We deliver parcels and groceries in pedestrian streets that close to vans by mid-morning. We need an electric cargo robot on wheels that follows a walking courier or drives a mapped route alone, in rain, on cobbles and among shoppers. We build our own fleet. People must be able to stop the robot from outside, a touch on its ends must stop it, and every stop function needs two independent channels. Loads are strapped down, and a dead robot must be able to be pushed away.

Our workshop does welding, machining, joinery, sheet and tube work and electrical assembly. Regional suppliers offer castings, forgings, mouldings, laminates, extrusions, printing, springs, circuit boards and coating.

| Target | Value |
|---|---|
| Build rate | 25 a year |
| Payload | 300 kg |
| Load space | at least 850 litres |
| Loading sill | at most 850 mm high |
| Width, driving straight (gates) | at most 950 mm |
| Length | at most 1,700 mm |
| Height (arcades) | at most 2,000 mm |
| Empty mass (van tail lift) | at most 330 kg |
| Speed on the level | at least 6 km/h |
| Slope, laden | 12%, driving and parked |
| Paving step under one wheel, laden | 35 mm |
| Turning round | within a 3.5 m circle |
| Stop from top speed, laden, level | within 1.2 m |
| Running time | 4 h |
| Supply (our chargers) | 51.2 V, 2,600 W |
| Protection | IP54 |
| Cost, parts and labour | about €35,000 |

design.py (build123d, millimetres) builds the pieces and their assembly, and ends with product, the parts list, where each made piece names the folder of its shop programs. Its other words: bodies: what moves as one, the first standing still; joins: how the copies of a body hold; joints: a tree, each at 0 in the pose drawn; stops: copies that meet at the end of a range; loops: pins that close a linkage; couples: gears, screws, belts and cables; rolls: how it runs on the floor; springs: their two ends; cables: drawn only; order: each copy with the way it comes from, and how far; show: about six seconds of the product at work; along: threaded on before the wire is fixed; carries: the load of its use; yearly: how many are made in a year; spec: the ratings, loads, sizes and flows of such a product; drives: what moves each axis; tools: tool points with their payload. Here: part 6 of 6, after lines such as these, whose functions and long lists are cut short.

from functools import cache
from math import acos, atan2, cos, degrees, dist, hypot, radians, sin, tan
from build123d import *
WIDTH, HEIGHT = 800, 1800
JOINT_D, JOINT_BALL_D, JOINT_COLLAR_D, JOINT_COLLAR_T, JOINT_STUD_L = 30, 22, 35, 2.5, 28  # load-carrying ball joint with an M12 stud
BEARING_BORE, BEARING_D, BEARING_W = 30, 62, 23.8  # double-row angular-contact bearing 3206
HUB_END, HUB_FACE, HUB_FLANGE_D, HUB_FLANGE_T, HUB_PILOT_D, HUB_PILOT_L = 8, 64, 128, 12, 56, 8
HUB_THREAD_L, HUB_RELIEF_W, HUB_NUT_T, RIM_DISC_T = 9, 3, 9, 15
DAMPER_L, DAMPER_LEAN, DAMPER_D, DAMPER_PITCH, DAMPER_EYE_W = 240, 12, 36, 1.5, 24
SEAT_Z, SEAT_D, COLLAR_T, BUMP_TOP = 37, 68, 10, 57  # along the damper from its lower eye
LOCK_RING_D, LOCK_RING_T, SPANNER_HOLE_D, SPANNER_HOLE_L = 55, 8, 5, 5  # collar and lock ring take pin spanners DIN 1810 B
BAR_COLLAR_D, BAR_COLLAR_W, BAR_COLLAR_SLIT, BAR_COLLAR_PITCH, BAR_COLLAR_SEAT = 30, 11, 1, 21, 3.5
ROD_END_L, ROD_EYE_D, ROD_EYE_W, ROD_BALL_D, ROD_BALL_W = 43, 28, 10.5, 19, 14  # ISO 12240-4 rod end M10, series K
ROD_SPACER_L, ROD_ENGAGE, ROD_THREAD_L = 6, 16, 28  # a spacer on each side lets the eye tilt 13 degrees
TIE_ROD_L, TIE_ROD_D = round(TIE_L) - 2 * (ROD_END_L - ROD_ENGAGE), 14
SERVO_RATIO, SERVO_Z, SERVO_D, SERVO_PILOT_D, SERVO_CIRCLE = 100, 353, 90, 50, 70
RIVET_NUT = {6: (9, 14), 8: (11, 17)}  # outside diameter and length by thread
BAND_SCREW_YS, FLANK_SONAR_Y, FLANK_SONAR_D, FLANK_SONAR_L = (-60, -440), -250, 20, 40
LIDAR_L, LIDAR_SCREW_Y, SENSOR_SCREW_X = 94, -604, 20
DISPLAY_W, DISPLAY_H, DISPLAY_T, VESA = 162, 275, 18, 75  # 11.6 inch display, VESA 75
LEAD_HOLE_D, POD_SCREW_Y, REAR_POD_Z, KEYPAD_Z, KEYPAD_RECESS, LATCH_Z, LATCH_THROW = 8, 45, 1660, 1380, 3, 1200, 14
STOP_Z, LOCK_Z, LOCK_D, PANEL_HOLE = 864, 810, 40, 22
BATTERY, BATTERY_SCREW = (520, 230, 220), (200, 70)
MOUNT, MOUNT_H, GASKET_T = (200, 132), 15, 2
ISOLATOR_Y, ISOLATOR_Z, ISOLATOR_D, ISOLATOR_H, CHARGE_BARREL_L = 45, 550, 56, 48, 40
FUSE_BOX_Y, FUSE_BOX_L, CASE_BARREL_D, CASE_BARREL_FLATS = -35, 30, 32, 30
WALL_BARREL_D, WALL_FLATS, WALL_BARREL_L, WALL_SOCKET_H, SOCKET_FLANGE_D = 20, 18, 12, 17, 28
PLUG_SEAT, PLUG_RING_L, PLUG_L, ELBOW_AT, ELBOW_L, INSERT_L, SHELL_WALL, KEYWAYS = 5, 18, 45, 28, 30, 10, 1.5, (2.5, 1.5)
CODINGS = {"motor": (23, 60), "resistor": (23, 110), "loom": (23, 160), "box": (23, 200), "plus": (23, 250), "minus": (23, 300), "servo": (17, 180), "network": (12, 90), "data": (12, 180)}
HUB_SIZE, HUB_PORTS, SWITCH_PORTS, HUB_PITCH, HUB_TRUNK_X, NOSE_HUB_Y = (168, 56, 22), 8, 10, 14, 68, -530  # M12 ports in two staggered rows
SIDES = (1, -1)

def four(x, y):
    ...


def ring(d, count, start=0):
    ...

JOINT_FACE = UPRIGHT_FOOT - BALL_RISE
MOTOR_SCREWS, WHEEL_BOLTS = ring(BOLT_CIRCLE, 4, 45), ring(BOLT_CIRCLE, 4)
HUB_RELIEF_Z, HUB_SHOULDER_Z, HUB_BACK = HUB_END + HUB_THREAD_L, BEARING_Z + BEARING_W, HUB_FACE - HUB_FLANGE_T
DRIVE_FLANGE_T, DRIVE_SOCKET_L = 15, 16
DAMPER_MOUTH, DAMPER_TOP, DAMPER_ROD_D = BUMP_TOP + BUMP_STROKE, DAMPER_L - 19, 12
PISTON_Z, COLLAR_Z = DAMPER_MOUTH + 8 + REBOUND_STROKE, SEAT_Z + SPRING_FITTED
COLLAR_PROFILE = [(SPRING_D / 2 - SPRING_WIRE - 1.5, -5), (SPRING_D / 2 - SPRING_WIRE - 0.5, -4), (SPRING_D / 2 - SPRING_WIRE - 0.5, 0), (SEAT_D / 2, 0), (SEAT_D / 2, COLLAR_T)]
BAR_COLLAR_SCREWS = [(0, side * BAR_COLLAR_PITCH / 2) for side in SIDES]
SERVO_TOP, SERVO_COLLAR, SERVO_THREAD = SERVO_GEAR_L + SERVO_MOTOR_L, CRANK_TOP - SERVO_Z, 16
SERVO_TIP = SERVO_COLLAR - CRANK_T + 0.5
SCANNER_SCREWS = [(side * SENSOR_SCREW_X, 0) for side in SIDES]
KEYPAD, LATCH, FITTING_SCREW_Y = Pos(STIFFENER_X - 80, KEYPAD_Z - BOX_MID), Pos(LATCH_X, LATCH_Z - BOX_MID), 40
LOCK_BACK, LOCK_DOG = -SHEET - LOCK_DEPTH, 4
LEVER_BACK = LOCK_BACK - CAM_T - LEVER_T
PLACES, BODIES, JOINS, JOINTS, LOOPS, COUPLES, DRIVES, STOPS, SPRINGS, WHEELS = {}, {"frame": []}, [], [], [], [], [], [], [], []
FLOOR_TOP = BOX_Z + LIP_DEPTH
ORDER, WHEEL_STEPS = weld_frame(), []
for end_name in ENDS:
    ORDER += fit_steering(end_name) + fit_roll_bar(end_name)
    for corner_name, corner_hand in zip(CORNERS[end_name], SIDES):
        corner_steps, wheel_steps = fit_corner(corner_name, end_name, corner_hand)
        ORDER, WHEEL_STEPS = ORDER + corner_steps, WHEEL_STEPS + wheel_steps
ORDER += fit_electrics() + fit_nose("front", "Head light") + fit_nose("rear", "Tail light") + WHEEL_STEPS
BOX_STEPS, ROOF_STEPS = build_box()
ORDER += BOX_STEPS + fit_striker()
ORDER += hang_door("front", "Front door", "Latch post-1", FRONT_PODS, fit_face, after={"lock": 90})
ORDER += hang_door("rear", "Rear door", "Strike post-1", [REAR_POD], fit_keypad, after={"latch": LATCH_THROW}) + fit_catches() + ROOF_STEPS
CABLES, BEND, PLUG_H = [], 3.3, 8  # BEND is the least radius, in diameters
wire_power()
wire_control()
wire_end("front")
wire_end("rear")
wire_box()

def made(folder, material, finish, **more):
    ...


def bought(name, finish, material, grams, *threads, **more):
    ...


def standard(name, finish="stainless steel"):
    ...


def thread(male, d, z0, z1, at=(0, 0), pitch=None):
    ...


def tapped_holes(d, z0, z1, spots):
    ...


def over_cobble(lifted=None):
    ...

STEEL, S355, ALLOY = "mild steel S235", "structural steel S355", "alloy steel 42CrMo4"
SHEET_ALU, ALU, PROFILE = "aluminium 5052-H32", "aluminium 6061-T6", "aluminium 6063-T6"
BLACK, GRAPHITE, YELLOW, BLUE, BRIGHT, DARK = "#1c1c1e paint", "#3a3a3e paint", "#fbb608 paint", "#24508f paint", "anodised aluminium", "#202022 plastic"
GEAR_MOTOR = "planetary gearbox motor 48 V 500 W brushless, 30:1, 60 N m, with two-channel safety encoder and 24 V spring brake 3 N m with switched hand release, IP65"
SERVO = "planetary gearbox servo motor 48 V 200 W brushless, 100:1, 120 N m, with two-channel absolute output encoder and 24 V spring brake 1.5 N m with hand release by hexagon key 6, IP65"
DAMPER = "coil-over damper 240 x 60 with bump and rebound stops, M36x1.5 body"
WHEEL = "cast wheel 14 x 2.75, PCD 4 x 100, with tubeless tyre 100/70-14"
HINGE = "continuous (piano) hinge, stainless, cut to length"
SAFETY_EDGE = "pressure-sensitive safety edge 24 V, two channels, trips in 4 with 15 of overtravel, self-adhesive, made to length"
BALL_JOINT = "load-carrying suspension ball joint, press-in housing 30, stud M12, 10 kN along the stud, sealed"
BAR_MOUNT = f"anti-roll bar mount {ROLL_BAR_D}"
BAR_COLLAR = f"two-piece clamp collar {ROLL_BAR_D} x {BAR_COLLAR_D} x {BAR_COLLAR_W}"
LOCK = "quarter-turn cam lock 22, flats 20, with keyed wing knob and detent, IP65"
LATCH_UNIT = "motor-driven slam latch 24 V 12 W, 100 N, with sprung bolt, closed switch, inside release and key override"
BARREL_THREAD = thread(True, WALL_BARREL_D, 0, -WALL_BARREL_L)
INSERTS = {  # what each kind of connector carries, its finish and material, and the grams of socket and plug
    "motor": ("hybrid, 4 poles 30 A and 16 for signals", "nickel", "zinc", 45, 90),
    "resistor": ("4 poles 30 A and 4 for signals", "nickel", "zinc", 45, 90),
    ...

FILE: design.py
def coupling(kind, at=(0, 0), z=0):
    return thread(True, CODINGS[kind][0], z + PLUG_SEAT, z + WALL_SOCKET_H, at, pitch=1)


def bought_socket(kind):
    (d, key), (insert, finish, material, grams, _) = CODINGS[kind], INSERTS[kind]
    return bought(f"quick-lock panel socket M{d}, {insert}, keyed at {key} degrees, with panel seal, IP67", finish, material, grams, BARREL_THREAD, coupling(kind))


def bought_plug(kind, form="angled"):
    (d, key), (insert, finish, material, _, grams) = CODINGS[kind], INSERTS[kind]
    return bought(f"{form} quick-lock plug M{d}, {insert}, keyed at {key} degrees, with cord grip, IP67", finish, material, grams, thread(False, d, 0, WALL_SOCKET_H - PLUG_SEAT, pitch=1))


product = {
    "name": "Cargo delivery droid",
    "yearly": 25,
    "pieces": {
        "Deck rail": made("deck_rail", STEEL, BLACK),
        "Outrigger": made("outrigger", STEEL, BLACK),
        "Deck hoop": made("deck_hoop", STEEL, BLACK),
        "Sill": made("sill", STEEL, BLACK),
        "Frame post": made("frame_post", STEEL, BLACK),
        "Axle tie": made("axle_tie", STEEL, BLACK),
        "Bulkhead": made("bulkhead", S355, BLACK),
        "Cheek": made("cheek", STEEL, BLACK),
        "Damper lug": made("damper_lug", S355, BLACK),
        "Servo shelf": made("servo_shelf", STEEL, BLACK),
        "Nose bar": made("nose_bar", STEEL, BLACK),
        "Lidar shelf": made("lidar_shelf", STEEL, BLACK),
        "Battery tray": made("battery_tray", STEEL, BLACK),
        "Case shelf": made("case_shelf", STEEL, BLACK),
        "Rivet nut": bought("blind rivet nut M6, flush head", "zinc steel", "steel", 3, thread(False, 6, 0, -RIVET_NUT[6][1])),
        "Box nut": made("box_nut", STEEL, BLACK),
        "Saddle nut": bought("blind rivet nut M8, flush head", "zinc steel", "steel", 5, thread(False, 8, 0, -RIVET_NUT[8][1])),
        "Dowel": standard("ISO2338 10x70"),
        "Servo reducer": bought(SERVO, "aluminium", "steel", 2000, *tapped_holes(8, 0, SERVO_THREAD, ring(SERVO_CIRCLE, 4, 45))),
        "Servo output": bought(SERVO, "steel", "steel", 1000, thread(False, 6, SERVO_TIP, SERVO_TIP + SERVO_THREAD)),
        "Servo stator": bought(SERVO, BLACK, "aluminium", 1200),
        "Servo rotor": bought(SERVO, "steel", "steel", 400),
        "Servo brake": bought(SERVO, "zinc steel", "steel", 350),
        "Servo encoder": bought(SERVO, BLACK, "aluminium", 100),
        "Servo screw": standard("ISO4762 M8x20", "zinc steel"),
        "Crank": made("crank", ALLOY, "zinc steel"),
        "Crank washer": bought("wide washer 6.6 x 30 x 2", "zinc steel", "steel", 10),
        "Crank screw": standard("ISO4762 M6x16", "zinc steel"),
        "Pinch bolt": standard("ISO4762 M8x40", "zinc steel"),
        "Tie rod": made("tie_rod", "steel C45", "zinc steel", threads=[thread(True, 10, side * TIE_ROD_L / 2, side * (TIE_ROD_L / 2 - ROD_THREAD_L)) for side in SIDES]),
        "Tie rod nut": standard("ISO4035 M10", "zinc steel"),
        "Rod end": bought("rod end M10 female, sealed", "zinc steel", "steel", 62, {"male": False, "d": 10, "pitch": 1.5, "from": [ROD_END_L, 0, 0], "to": [ROD_END_L - 20, 0, 0]}),
        "Rod end ball": bought("rod end M10 female, sealed", "steel", "steel", 16),
        "Rod spacer": made("rod_spacer", ALLOY, "zinc steel"),
        "Crank bolt": standard("ISO4762 M10x45", "zinc steel"),
        "Steering bolt": standard("ISO4762 M10x50", "zinc steel"),
        "Steering nut": standard("ISO7040 M10", "zinc steel"),
        "Steering arm": made("steering_arm", S355, "zinc steel"),
        "Steering arm screw": standard("ISO7380 M8x25", "zinc steel"),
        "Wishbone": made("wishbone", ALU, GRAPHITE),
        "Pivot bush": made("pivot_bush", "acetal (POM)", "black plastic"),
        "Pivot sleeve": made("pivot_sleeve", "stainless steel 304", "stainless steel"),
        "Pivot shim": bought("shim washer 10.5 x 24 x 1", "stainless steel", "stainless steel", 3),
        "Pivot bolt": standard("ISO4762 M10x180", "zinc steel"),
        "Pivot nut": standard("ISO7040 M10", "zinc steel"),
        "Joint housing": bought(BALL_JOINT, "zinc steel", "steel", 110),
        "Joint stud": bought(BALL_JOINT, "steel", "steel", 105, thread(True, 12, JOINT_FACE, JOINT_FACE - JOINT_STUD_L)),
        "Circlip": bought("circlip DIN 471 30 x 1.5", "blackened steel", "spring steel", 3, flexible=True),
        "Upright": made("upright", ALU, GRAPHITE),
        "Bearing outer": bought("double-row angular-contact ball bearing 3206-2RS C3", "steel", "steel", 170),
        "Bearing inner": bought("double-row angular-contact ball bearing 3206-2RS C3", "steel", "steel", 120),
        "Bearing spacer": made("bearing_spacer", ALU, "aluminium"),
        "Hub": made("hub", ALLOY, "zinc steel", threads=[thread(True, BEARING_BORE, HUB_END, HUB_RELIEF_Z), *tapped_holes(10, HUB_FACE, HUB_BACK, WHEEL_BOLTS)]),
        "Hub nut": bought("self-locking shaft nut M30x1.5", "zinc steel", "steel", 50, thread(False, BEARING_BORE, 0, HUB_NUT_T)),
        "Drive reducer": bought(GEAR_MOTOR, "dark grey paint", "steel", 1700, *tapped_holes(8, 0, -DRIVE_FLANGE_T, MOTOR_SCREWS)),
        "Drive output": bought(GEAR_MOTOR, "steel", "steel", 850),
        "Drive stator": bought(GEAR_MOTOR, BLACK, "aluminium", 1700),
        "Drive rotor": bought(GEAR_MOTOR, "steel", "steel", 750),
        "Brake": bought(GEAR_MOTOR, "zinc steel", "steel", 800),
        "Encoder": bought(GEAR_MOTOR, DARK, "plastic", 30),
        "Drive cover": bought(GEAR_MOTOR, "#a82424 paint", "aluminium", 150),
        "Release lever": bought(GEAR_MOTOR, "zinc steel", "steel", 40),
        "Drive screw": standard("ISO4762 M8x45", "zinc steel"),
        "Rim": bought(WHEEL, "#2a2a2c paint", "aluminium", 2950),
        "Tyre": bought(WHEEL, "black rubber", "rubber NR", 3000),
        "Wheel bolt": standard("ISO4017 M10x25", "zinc steel"),
        "Damper body": bought(DAMPER, BLACK, "steel", 480, thread(True, DAMPER_D, DAMPER_TOP, COLLAR_Z - 30)),
        "Damper rod": bought(DAMPER, "chrome", "steel", 330),
        "Spring": made("spring", "spring steel", BLACK),
        "Spring collar": made("spring_collar", ALU, BRIGHT, threads=[thread(False, DAMPER_D, COLLAR_PROFILE[0][1], COLLAR_T)]),
        "Lock ring": made("lock_ring", ALU, BRIGHT, threads=[thread(False, DAMPER_D, 0, LOCK_RING_T)]),
        "Damper bolt": standard("ISO4762 M10x50", "zinc steel"),
        "Foot bolt": standard("ISO4762 M10x110", "zinc steel"),
        "Link bolt": standard("ISO4762 M10x40", "zinc steel"),
        "Damper nut": standard("ISO7040 M10", "zinc steel"),
        "Roll bar": made("roll_bar", "spring steel", BLACK),
        "Roll clamp": bought(f"{BAR_MOUNT}: half of the split bush", DARK, "TPU", 11),
        "Roll saddle": bought(f"{BAR_MOUNT}: pressed steel saddle", "zinc steel", "steel", 75),
        "Clamp screw": standard("ISO4762 M8x20", "zinc steel"),
        "Collar base": bought(BAR_COLLAR, "stainless steel", "stainless steel", 18, *tapped_holes(4, BAR_COLLAR_SLIT / 2, 8, BAR_COLLAR_SCREWS)),
        "Collar cap": bought(BAR_COLLAR, "stainless steel", "stainless steel", 15),
        "Collar screw": standard("ISO4762 M4x10"),
        "Roll link": bought("adjustable anti-roll bar link with two ball eyes 10", "zinc steel", "steel", 95),
        "Link ball": bought("adjustable anti-roll bar link with two ball eyes 10", "steel", "steel", 16),
        "Link spacer": made("link_spacer", ALLOY, "zinc steel"),
        "Battery": bought("LiFePO4 battery 51.2 V 50 Ah with protection board, thermistors and CAN, in a sealed case with three elbow cable glands, IP67", BLACK, "aluminium", 28000, *tapped_holes(8, 0, 16, four(*BATTERY_SCREW))),
        "Battery screw": standard("ISO7380 M8x16"),
        "Case": made("case", SHEET_ALU, BLACK),
        "Case end": made("case_end", SHEET_ALU, BLACK),
        "Case rim": made("case_rim", SHEET_ALU, BLACK),
        "Case lid": made("case_lid", SHEET_ALU, BLACK),
        "Lid gasket": made("lid_gasket", "foam", "black foam"),
        "Lid spacer": bought("spacer ring 4.3 x 7 x 2", "stainless steel", "stainless steel", 0.4),
        "Lid screw": standard("ISO7380 M4x10"),
        "Clinch nut": standard("CLINCH M4"),
        "Mounting plate": made("mounting_plate", SHEET_ALU, "aluminium"),
        "Rubber mount": bought("rubber mount 30 x 15, M8 male-female", "black rubber", "steel and rubber", 35, thread(True, 8, MOUNT_H, MOUNT_H + 20), thread(False, 8, 0, 9)),
        "Mount nut": standard("ISO7040 M8"),
        "Mount screw": standard("ISO7380 M8x10"),
        "Motor driver": bought("two-channel brushless motor driver 60 V 2 x 30 A, CAN, torque-limited quick-stop input, safe torque off, two brake outputs 24 V", "#30507a paint", "aluminium", 450),
        "Computer": bought("navigation computer 12 V 40 W with graphics processor and inertial unit", "dark grey paint", "aluminium", 1300),
        "Safety controller": bought("safety controller 24 V 5 W, two channels, with instant and delayed outputs and CAN", "#e8c020 plastic", "plastic", 350),
        "Motion monitor": bought("safe motion monitor module for the safety controller, 24 V 3 W, six encoder inputs, CANopen Safety input, four safe outputs", "#e8c020 plastic", "plastic", 200),
        "Tilt sensor": bought("safety tilt sensor 24 V 1 W, two axes, gyro-compensated, CANopen Safety", "#e8c020 plastic", "plastic", 70),
        "Input module": bought("CAN input module 24 V 1 W, eight inputs 4 to 20 mA and four switch inputs", "grey plastic", "plastic", 60),
        "Converter 24 V": bought("DC-DC converter 48 V to 24 V 10 A", "aluminium", "aluminium", 280),
        "Converter 12 V": bought("DC-DC converter 48 V to 12 V 5 A", "aluminium", "aluminium", 280),
        "Fused block": bought("panel fuse box 80 V with four fuses 50 A, sealed lid, M32 barrel with flats and panel seal, IP67", "#a82424 plastic", "plastic", 160, thread(True, CASE_BARREL_D, 0, -FUSE_BOX_L)),
        "Bus bar": bought("covered bus bar terminal block 150 A, eight ways", DARK, "plastic", 110),
        "Contactor": bought("sealed contactor 150 A, coil 24 V 2 W, with mirror contact", DARK, "plastic", 380),
        "Fuse": bought("panel fuse box 80 V with main fuse 80 A and blade fuses 30 A, 10 A and 10 A, sealed lid, M32 barrel with flats and panel seal, IP67", "#a82424 plastic", "plastic", 150, thread(True, CASE_BARREL_D, 0, -FUSE_BOX_L)),
        "Brake chopper": bought("brake chopper (shunt regulator) 58 V 60 A, two outputs", "aluminium", "aluminium", 220),
        "Brake resistor": bought("aluminium-cased braking resistor 4.7 ohm, rated 400 W, with thermal switch 85 C on cores of its own, IP65", BLACK, "aluminium", 750),
        "Cheek grommet": bought("grommet 16 x 6.5 for 3 mm sheet", "black rubber", "rubber EPDM", 2),
        "Ethernet switch": bought("Ethernet switch 24 V 3 W, five gigabit ports with 24 V PoE", "dark grey paint", "aluminium", 150),
        "Precharge unit": bought("precharge relay, coil 24 V 1 W, with resistor 10 ohm 25 W", "brass", "aluminium", 50),
        "Loom terminal": bought("pluggable terminal block 24 V 16 A, nine multi-pole plugs, with four electronic circuit breakers set to 2 A or 4 A", "grey plastic", "plastic", 90),
        "Router": bought("4G router 24 V 8 W with RTK satellite receiver", "aluminium", "aluminium", 480),
        "Stop receiver": bought("radio stop receiver 868 MHz, 24 V 2 W, two safe outputs", "#e8c020 plastic", "plastic", 130),
        "Sensor hub": bought("distribution box 24 V 7 A with eight M12 sockets, one of 8 pins, their signal pins wired singly to a 26-pole M23 trunk socket, IP67", DARK, "plastic", 300, coupling("loom", (HUB_TRUNK_X, 0), HUB_SIZE[2])),
        "Box switch": bought("Ethernet switch 24 V 5 W with ten M12 ports and 24 V PoE, IP67", "dark grey paint", "aluminium", 380),
        "Unit screw": standard("ISO4762 M4x8"),
        "Controller board": made("controller_board", "FR4", "green plastic"),
        "Standoff": standard("STANDOFF M3x12"),
        "Board screw": standard("ISO7380 M3x6"),
        "Motor socket": bought_socket("motor"),
        "Motor plug": bought_plug("motor"),
        "Resistor socket": bought_socket("resistor"),
        "Resistor plug": bought_plug("resistor"),
        "Servo socket": bought_socket("servo"),
        "Servo plug": bought_plug("servo"),
        "Wall socket": bought_socket("loom"),
        "Angled plug": bought_plug("loom"),
        "Box socket": bought_socket("box"),
        "Box plug": bought_plug("box"),
        "Pole socket": bought_socket("plus"),
        "Pole plug": bought_plug("plus"),
        "Minus socket": bought_socket("minus"),
        "Minus plug": bought_plug("minus"),
        "Network socket": bought_socket("network"),
        "Network plug": bought_plug("network"),
        "Data socket": bought_socket("data"),
        "Data plug": bought_plug("data"),
        "Straight plug": bought_plug("loom", "straight"),
        "Case vent": bought("pressure-equalising membrane vent M20 with flats and panel seal, IP67", DARK, "PA6", 7, BARREL_THREAD),
        "Gland nut": bought("gland lock nut M20x1.5", DARK, "PA6", 3, thread(False, WALL_BARREL_D, 0, 5)),
        "Isolator": bought("battery isolator switch 60 V 200 A, M32 barrel with flats and panel seal, IP67", "#c0281e plastic", "plastic", 190, thread(True, CASE_BARREL_D, 0, -50)),
        "Charge socket": bought("charging socket 60 V 30 A with pilot contacts and cap, M32 barrel with flats and panel seal, IP67", DARK, "plastic", 90, thread(True, CASE_BARREL_D, 0, -CHARGE_BARREL_L)),
        "Barrel nut": bought("lock nut M32x1.5", DARK, "PA6", 6, thread(False, CASE_BARREL_D, 0, 6)),
        "Side cover": made("side_cover", SHEET_ALU, BLACK),
        "Cover screw": standard("ISO7380 M6x16", "blackened steel"),
        "Belly pan": made("belly_pan", SHEET_ALU, BLACK),
        "Pan grommet": bought("membrane grommet 16 x 4.5 for 2 mm sheet", "black rubber", "rubber EPDM", 2),
        "Band": made("band", SHEET_ALU, YELLOW),
        "Flank sonar": bought("ultrasonic sensor 24 V 0.3 W, output 4 to 20 mA, M20 barrel, IP67", "#fbb608 plastic", "plastic", 25, thread(True, FLANK_SONAR_D, 0, -FLANK_SONAR_L)),
        "Nose": made("nose", SHEET_ALU, YELLOW),
        "Nose screw": standard("ISO7380 M6x10"),
        "Low nose screw": standard("ISO7380 M6x12"),
        "Nose sonar": bought("ultrasonic sensor 24 V 0.5 W with collar, output 4 to 20 mA, M30 barrel", "#33282a plastic", "plastic", 70, thread(True, 30, 0, -30)),
        "Sonar nut": bought("lock nut M30x1.5", DARK, "PA6", 5, thread(False, 30, 0, 5)),
        "Head light": bought("LED light bar 24 V 10 W, white, IP67", "white plastic", "PC", 110),
        "Tail light": bought("LED light bar 24 V 3 W, red, IP67", "#c0281e plastic", "PC", 110),
        "Light cap": bought("end cap for the light bar", DARK, "PA6", 4),
        "Light screw": standard("ISO7380 M4x12", "blackened steel"),
        "Lidar": bought("solid-state 3D lidar 24 V 8 W, Ethernet, IP67", "#3a3a40 paint", "aluminium", 600, *tapped_holes(4, 0, 9, [(side * SENSOR_SCREW_X, 0) for side in SIDES])),
        "Lidar screw": standard("ISO4762 M4x12"),
        "Scanner": bought("2D safety lidar scanner 24 V 4 W, two safe outputs, four field-select inputs, IP65", DARK, "plastic", 300, *tapped_holes(4, 0, 9, SCANNER_SCREWS)),
        "Scanner bracket": made("scanner_bracket", STEEL, BLACK),
        "Scanner screw": standard("ISO7380 M4x8"),
        "Scanner guard": made("scanner_guard", S355, BLACK),
        "Guard screw": standard("ISO4762 M8x20", "blackened steel"),
        "Upper bar": made("upper_bar", PROFILE, BLUE),
        "Safety edge": bought(f"{SAFETY_EDGE}, 55 high, for 40 tube", "#24508f rubber", "rubber EPDM", 950),
        "Bar tab": made("bar_tab", SHEET_ALU, BLUE),
        "Bar plug": bought("rubber tube plug 40 with oval head 55", "#1d3a6a rubber", "rubber EPDM", 36),
        "Bar pad": made("bar_pad", "rubber EPDM", "black rubber"),
        "Tab bolt": standard("ISO4762 M8x25"),
        "Tab nut": standard("ISO7040 M8"),
        "Lower bar": made("lower_bar", PROFILE, BLUE),
        "Bar cap": bought("rectangular rubber tube plug 50 x 20", "#b9cad6 rubber", "rubber EPDM", 25),
        "Bar screw": standard("ISO7380 M6x16"),
        "Contact strip": bought(f"{SAFETY_EDGE}, 44 x 25", "#24508f rubber", "rubber EPDM", 220),
        "Deck": made("deck", SHEET_ALU, BLACK),
        "Floor": made("floor", "plywood", "#3a2c22 paint"),
        "Floor edging": bought("edge band 12 x 1, sold by the metre", "#3a2c22 plastic", "ABS", 50),
        "Floor sleeve": bought("spacer sleeve 10.5 x 30 x 14", "zinc steel", "steel", 68),
        "Lashing plate": made("lashing_plate", STEEL, "zinc steel"),
        "Lashing ring": bought("bolt-on swivel lashing ring for M10, forged, 4 kN in any direction", "zinc steel", "steel", 150),
        "Box bolt": standard("ISO4762 M10x55", "zinc steel"),
        "Grommet": bought("split sealing grommet 40 for two ready-made cables, 10 and 6", "black rubber", "rubber EPDM", 25),
        "Loom grommet": bought("grommet 24 x 16 for 2 mm sheet", "black rubber", "rubber EPDM", 3),
        "Post grommet": bought("grommet 8 x 3.5 for 1.6 mm sheet", "black rubber", "rubber EPDM", 0.5),
        "Long edge": made("long_edge", PROFILE, BRIGHT),
        "Cross edge": made("cross_edge", PROFILE, BRIGHT),
        "Lintel": made("lintel", PROFILE, BRIGHT),
        "Hinge post": made("hinge_post", PROFILE, BRIGHT),
        "Latch post": made("latch_post", PROFILE, BRIGHT),
        "Strike post": made("strike_post", PROFILE, BRIGHT),
        "Striker": made("striker", "stainless steel 304", "stainless steel"),
        "Sill guard": made("sill_guard", PROFILE, "aluminium"),
        "Box corner": bought("three-way corner for 40 mm panel profile, die-cast", BRIGHT, "aluminium", 220),
        "Side panel": made("side_panel", SHEET_ALU, YELLOW),
        "Roof": made("roof", SHEET_ALU, YELLOW),
        "Roof bow": made("roof_bow", PROFILE, "aluminium"),
        "Partition": made("partition", SHEET_ALU, "aluminium"),
        "Partition rib": made("partition_rib", PROFILE, "aluminium"),
        "Cable duct": bought("self-adhesive cable trunking 40 x 30 with snap-on lid", "grey plastic", "PVC", 300),
        "Marker": bought("LED side marker lamp 24 V 0.5 W, amber, self-adhesive", "#ff7a30 plastic", "acrylic", 14),
        "Buffer": bought("self-adhesive buffer 26 x 12", "black rubber", "rubber EPDM", 6),
        "Antenna": bought("low-profile satellite, 4G and 868 MHz antenna, M16 stud, IP67", "white plastic", "plastic", 120, thread(True, 16, 0, -14)),
        "Antenna nut": bought("lock nut M16x1.5", "brass", "brass", 8, thread(False, 16, 0, 5)),
        "Front door": made("front_door", SHEET_ALU, YELLOW),
        "Rear door": made("rear_door", SHEET_ALU, YELLOW),
        "Door stile": made("door_stile", PROFILE, "aluminium"),
        "Door rail": made("door_rail", PROFILE, "aluminium"),
        "Top rail": made("top_rail", PROFILE, "aluminium"),
        "Stay track": made("stay_track", S355, "zinc steel"),
        "Stay link": made("stay_link", S355, "zinc steel"),
        "Stay bracket": made("stay_bracket", S355, "zinc steel"),
        "Stay sleeve": made("stay_sleeve", "brass C360", "brass"),
        "Friction washer": bought("nylon friction washer 10.5 x 20 x 1", "white plastic", "PA6", 0.3),
        "Wave washer": standard("DIN137 M10"),
        "Wide washer": bought("wide washer DIN 9021 6.4 x 18 x 1.6", "stainless steel", "stainless steel", 3),
        "Stay screw": standard("ISO7380 M6x20"),
        "Stay nut": standard("ISO7040 M6"),
        "Bracket rivet": standard("RIVET 5x4.6", "aluminium"),
        "Track rivet": standard("RIVET 5x4.5", "aluminium"),
        "Fixed leaf": bought(HINGE, "stainless steel", "stainless steel", 300),
        "Door leaf": bought(HINGE, "stainless steel", "stainless steel", 430),
        "Post rivet": standard("RIVET 3x3.5", "aluminium"),
        "Door rivet": standard("RIVET 3x3.5", YELLOW),
        "Door seal": bought("self-adhesive hollow rubber seal, P profile 9 x 5.5", "black rubber", "rubber EPDM", 45),

        "Hinge tape": bought("self-adhesive foam sealing tape 5 x 1.5", "black foam", "foam", 2),
        "Bezel": made("bezel", ALU, "#e4dcd8 paint"),
        "Eye surround": made("eye_surround", SHEET_ALU, "#2e2c2c paint"),
        "Name plate": made("name_plate", SHEET_ALU, "#2e2c2c paint"),
        "Bezel screw": standard("ISO7380 M4x10"),
        "Display gasket": made("display_gasket", "foam", "black foam"),
        "Display": bought("sunlight-readable LCD display 11.6 inch with bonded cover glass and its own graphics processor, Ethernet, 24 V 12 W, VESA 75", "#0cb853 plastic", "plastic", 900, *tapped_holes(4, -DISPLAY_T, 8 - DISPLAY_T, four(VESA / 2, VESA / 2))),
        "Display bracket": made("display_bracket", SHEET_ALU, "aluminium"),
        "Bracket screw": standard("ISO7380 M4x12"),
        "Display screw": standard("ISO7380 M4x8"),
        "Centre lamp": bought("round LED lamp 24 V 8 W, M40 barrel, IP67", "white plastic", "PC", 180, thread(True, 40, 0, -30)),
        "Lamp nut": bought("ring nut M40x1.5", DARK, "PA6", 6, thread(False, 40, 0, 6)),
        "Follow camera": bought("bullet camera 24 V 1 W, Ethernet, M12 barrel", "#b8a070 paint", "aluminium", 20, thread(True, 12, 0, -24, pitch=1)),
        "Camera nut": bought("lock nut M12x1", "brass", "brass", 4, thread(False, 12, 0, 4, pitch=1)),
        "Lead grommet": bought("grommet 8 x 4.5 for 2 mm sheet", "black rubber", "rubber EPDM", 0.5),
        "Camera pod": made("camera_pod", "PA12", "#3a2e28 plastic"),
        "Camera": bought("colour camera module 24 V 1 W, Ethernet, with sealed lens", DARK, "plastic", 15),
        "Pod screw": standard("TAPPING 2.9x9.5"),
        "Handle": made("handle", PROFILE, "#e8a008 paint"),
        "Handle screw": standard("ISO7380 M5x10"),
        "Reflective strip": made("reflective_strip", "PET", "#c4bcc0 plastic"),
        "Reflector": bought("self-adhesive reflector 150 x 50, red", "#e04a2c plastic", "acrylic", 18),
        "Stop button": bought("emergency stop button 22, two channels 24 V, IP65", "#d8501c plastic", "plastic", 40, thread(True, PANEL_HOLE, 0, -18)),
        "Panel nut": bought("lock nut M22x1.5", "zinc steel", "steel", 8, thread(False, PANEL_HOLE, 0, 4)),
        "Lock body": bought(LOCK, DARK, "zinc", 55, thread(True, PANEL_HOLE, 0, LOCK_BACK + 0.1)),
        "Lock knob": bought(LOCK, DARK, "zinc", 45, thread(False, 6, LEVER_BACK + 0.2, LOCK_BACK + 9)),
        "Lock cam": bought("offset cam 46 x 4 with long ramp, square 8, for quarter-turn locks", "zinc steel", "steel", 38),
        "Cam screw": standard("ISO7380 M6x12"),
        "Lock lever": made("lock_lever", "stainless steel 304", "stainless steel"),
        "Lock rod": made("lock_rod", STEEL, "zinc steel"),
        "Rod screw": bought("shoulder screw 6 x 4, thread M5", "stainless steel", "stainless steel", 5, thread(True, 5, 0, -10)),
        "Rod guide": made("rod_guide", "PA12", DARK),
        "Guide stud": standard("STUD M5x30", YELLOW),
        "Keypad": bought("code keypad 24 V 1 W with buzzer, CAN, IP65", "stainless steel", "stainless steel", 260, *tapped_holes(4, 0, 9, [(0, side * FITTING_SCREW_Y) for side in SIDES])),
        "Latch case": bought(LATCH_UNIT, "zinc steel", "steel", 450),
        "Latch bolt": bought(LATCH_UNIT, "stainless steel", "steel", 60),
        "Latch stud": standard("STUD M5x12"),
        "Latch nut": standard("ISO7040 M5"),
        "Fitting screw": standard("ISO7380 M4x8"),
    },
    "bodies": BODIES,
    "joins": JOINS,
    "joints": JOINTS,
    "loops": LOOPS,
    "couples": COUPLES,
    "stops": STOPS,
    "springs": SPRINGS,
    "drives": DRIVES,
    "tools": [{"on": "Floor-1", "at": [0, 0, FLOOR_TOP], "payload_kg": 300}],
    "carries": [{"on": ["Floor-1"], "newtons": 2950}],
    "rolls": {"along": [0, -1, 0], "wheels": WHEELS},
    # Supply rails
    #   51.2 V, 51 A (100 A peak): battery, 10 mm2 red core, isolator, 80 A fuse, two contactors in series with precharge, and a 50 A fuse
    #     and a 6 mm2 core to each driver and to the chopper. All blue cores return to the bus bar, and from there to the battery.
    #     The charging socket (30 A) and both converters (10 A each) have fuses ahead of the contactors, so a stop leaves the computer on.
    #     The charger's plug bridges the socket's pilot contacts, which are on the input module; the contactors then stay open and the brakes shut.
    #     The safety controller closes contactor 1 and the precharge relay, and contactor 2 when the drivers report 90% of the voltage.
    #     Charging ends at 56.8 V. From 58 V the chopper feeds four resistors, 2.9 kW at most, against 2.3 of a quick stop. With a full or cold
    #     battery a laden descent at the speed limit returns 440 W: 110 W a resistor, 37 K above the air. Their thermal switches don't break the
    #     power: they are on the input module, and the droid then halts on its brakes until they have cooled.
    #   24 V, 10 A: two-core leads to the safety controller (and on to motion monitor and tilt sensor), the Ethernet switch, the chassis board and
    #     the loom terminal, which feeds the input module and the three looms to the sensor hubs, each through an electronic breaker:
    #     4 A for the box, 2 A for the others.
    #   12 V, 5 A: a two-core lead to the computer.
    # Data, grey
    #   CAN: battery to computer. A second row runs from the computer through the three drivers, the safety controller, the chassis board, the input
    #     module, the loom terminal and the box's loom, hub and board to the keypad, whose terminator is closed.
    #   Ethernet: the enclosure's switch joins the computer and three 6 mm leads with X-coded plugs, which pass no hub. Two end at the lidars, and
    #     one at the box switch, which has a port each for the router, two displays and four cameras, and feeds the last six.
    # Motors, brakes and encoders
    #   Wheels, 12 A (24 A peak) each: driver 1 front, driver 3 rear, 30 A a channel; one orange 10 mm hybrid cable each, with brake and encoder cores.
    #   Steering servos, 5 A (10 A peak) each: driver 2; one orange 9 mm hybrid cable each, with brake and encoder cores.
    #   Servo brakes, 24 V 0.5 A each: driver 2 feeds them from its own 51.2 V, so they close with its safe torque off, its fuse or either contactor.
    #   Each of the six encoders also has a yellow lead from its socket to the motion monitor.
    #   Brakes, 24 V 0.5 A each: outputs 1 to 4 of the chassis board, through the safety controller's contacts to the drivers' brake terminals.
    #     The release levers' switches are on the board's four inputs, and the droid doesn't drive while one is turned.
    # Sensors and lamps
    #   Each nose: a 9 mm loom to its hub's trunk socket, with 17 cores: 24 V (2), scanner (2, and 4 for field select), both bars' edges (4),
    #     ultrasonic sensors (4) and lamp (1). The lidar takes 24 V from its Ethernet lead.
    #   The eight ultrasonic sensors go on from the loom terminal to the input module's eight analogue inputs.
    #   Head and tail light: outputs 5 and 6 of the chassis board.
    #   Box: a 10 mm loom to its hub's trunk socket, with 12 cores: 24 V 2.75 A (4), CAN (2, screened), both stop buttons and the stop receiver (6).
    #     Router and receiver share the roof's antenna.
    #   Centre lamp, markers and latch: the outputs of the box's board; the latch's switch is on its inputs.
    # Stop circuit
    #   Stop buttons, stop receiver, safety edges, contact strips, scanners and the motion monitor reach the safety controller on two channels.
    #   One yellow lead to each driver starts its quick stop at once: 2.5 m/s2, but never more than 90 N m a wheel. So on any slope the laden droid
    #     feels 2.4 m/s2 at most, against the 3.5 at which its rear wheels would lift; the steering holds its angle meanwhile.
    #   When the monitor sees standstill, or too slow a stop, or after 1.2 s, the brakes close; then the other yellow leads drop both contactors
    #     and safe torque off. The brakes too give 90 N m a wheel, against 54 on a 15% slope.
    #   The monitor checks the computer: it trips above these speeds, by the tilt sensor's slope. Laden, wet and downhill the stop takes under 1 s:
    #     to 2%, 1.95 m/s and 0.96 m; to 8%, 1.3 m/s and 0.6 m; to 15%, 0.7 m/s and 0.34 m. The 1.2 s allow for a load that pitches the sensor by 2%.
    #   By the steering encoders it allows 1.5 m/s2 sideways, 1.1 m/s at full lock; the laden droid would overturn at 2.8.
    #   It picks the scanners' fields by speed, direction and lock. It allows the shortest only under 0.1 m/s, from which a bar's edge stops the
    #     droid in 5 mm, or 10 down the slope, of its 15 of overtravel.
    # Nothing has a fan: the mounting plate takes the heat to the enclosure's walls.
    "cables": CABLES,
    "order": ORDER,
    "show": [
        {"light": True, "seconds": 0.3},
        {"move": {"roll": 500}, "seconds": 0.8, "steady": True},
        {"move": {"roll": 700, **over_cobble("front left")}, "seconds": 0.35, "steady": True},
        {"move": {"roll": 900, **over_cobble()}, "seconds": 0.35, "steady": True},
        {"move": {"roll": 1300}, "seconds": 0.7, "steady": True},
        {"move": {"roll": 1500, **over_cobble("rear left")}, "seconds": 0.35, "steady": True},
        {"move": {"roll": 1700, **over_cobble()}, "seconds": 0.35, "steady": True},
        {"move": {"front steering": 22, "rear steering": -22}, "seconds": 0.8},
        {"move": {"front steering": -22, "rear steering": 22}, "seconds": 1},
        {"move": {"front steering": 0, "rear steering": 0}, "seconds": 0.6},
        {"move": {"latch": LATCH_THROW}, "seconds": 0.3},
        {"move": {"rear door": 100}, "seconds": 1.2},
    ],
    "spec": {"grams": 278000, "size": [None, None, HEIGHT], "volts": 51.2, "watts": 2600, "run_hours": 4, "ip": 54},
}
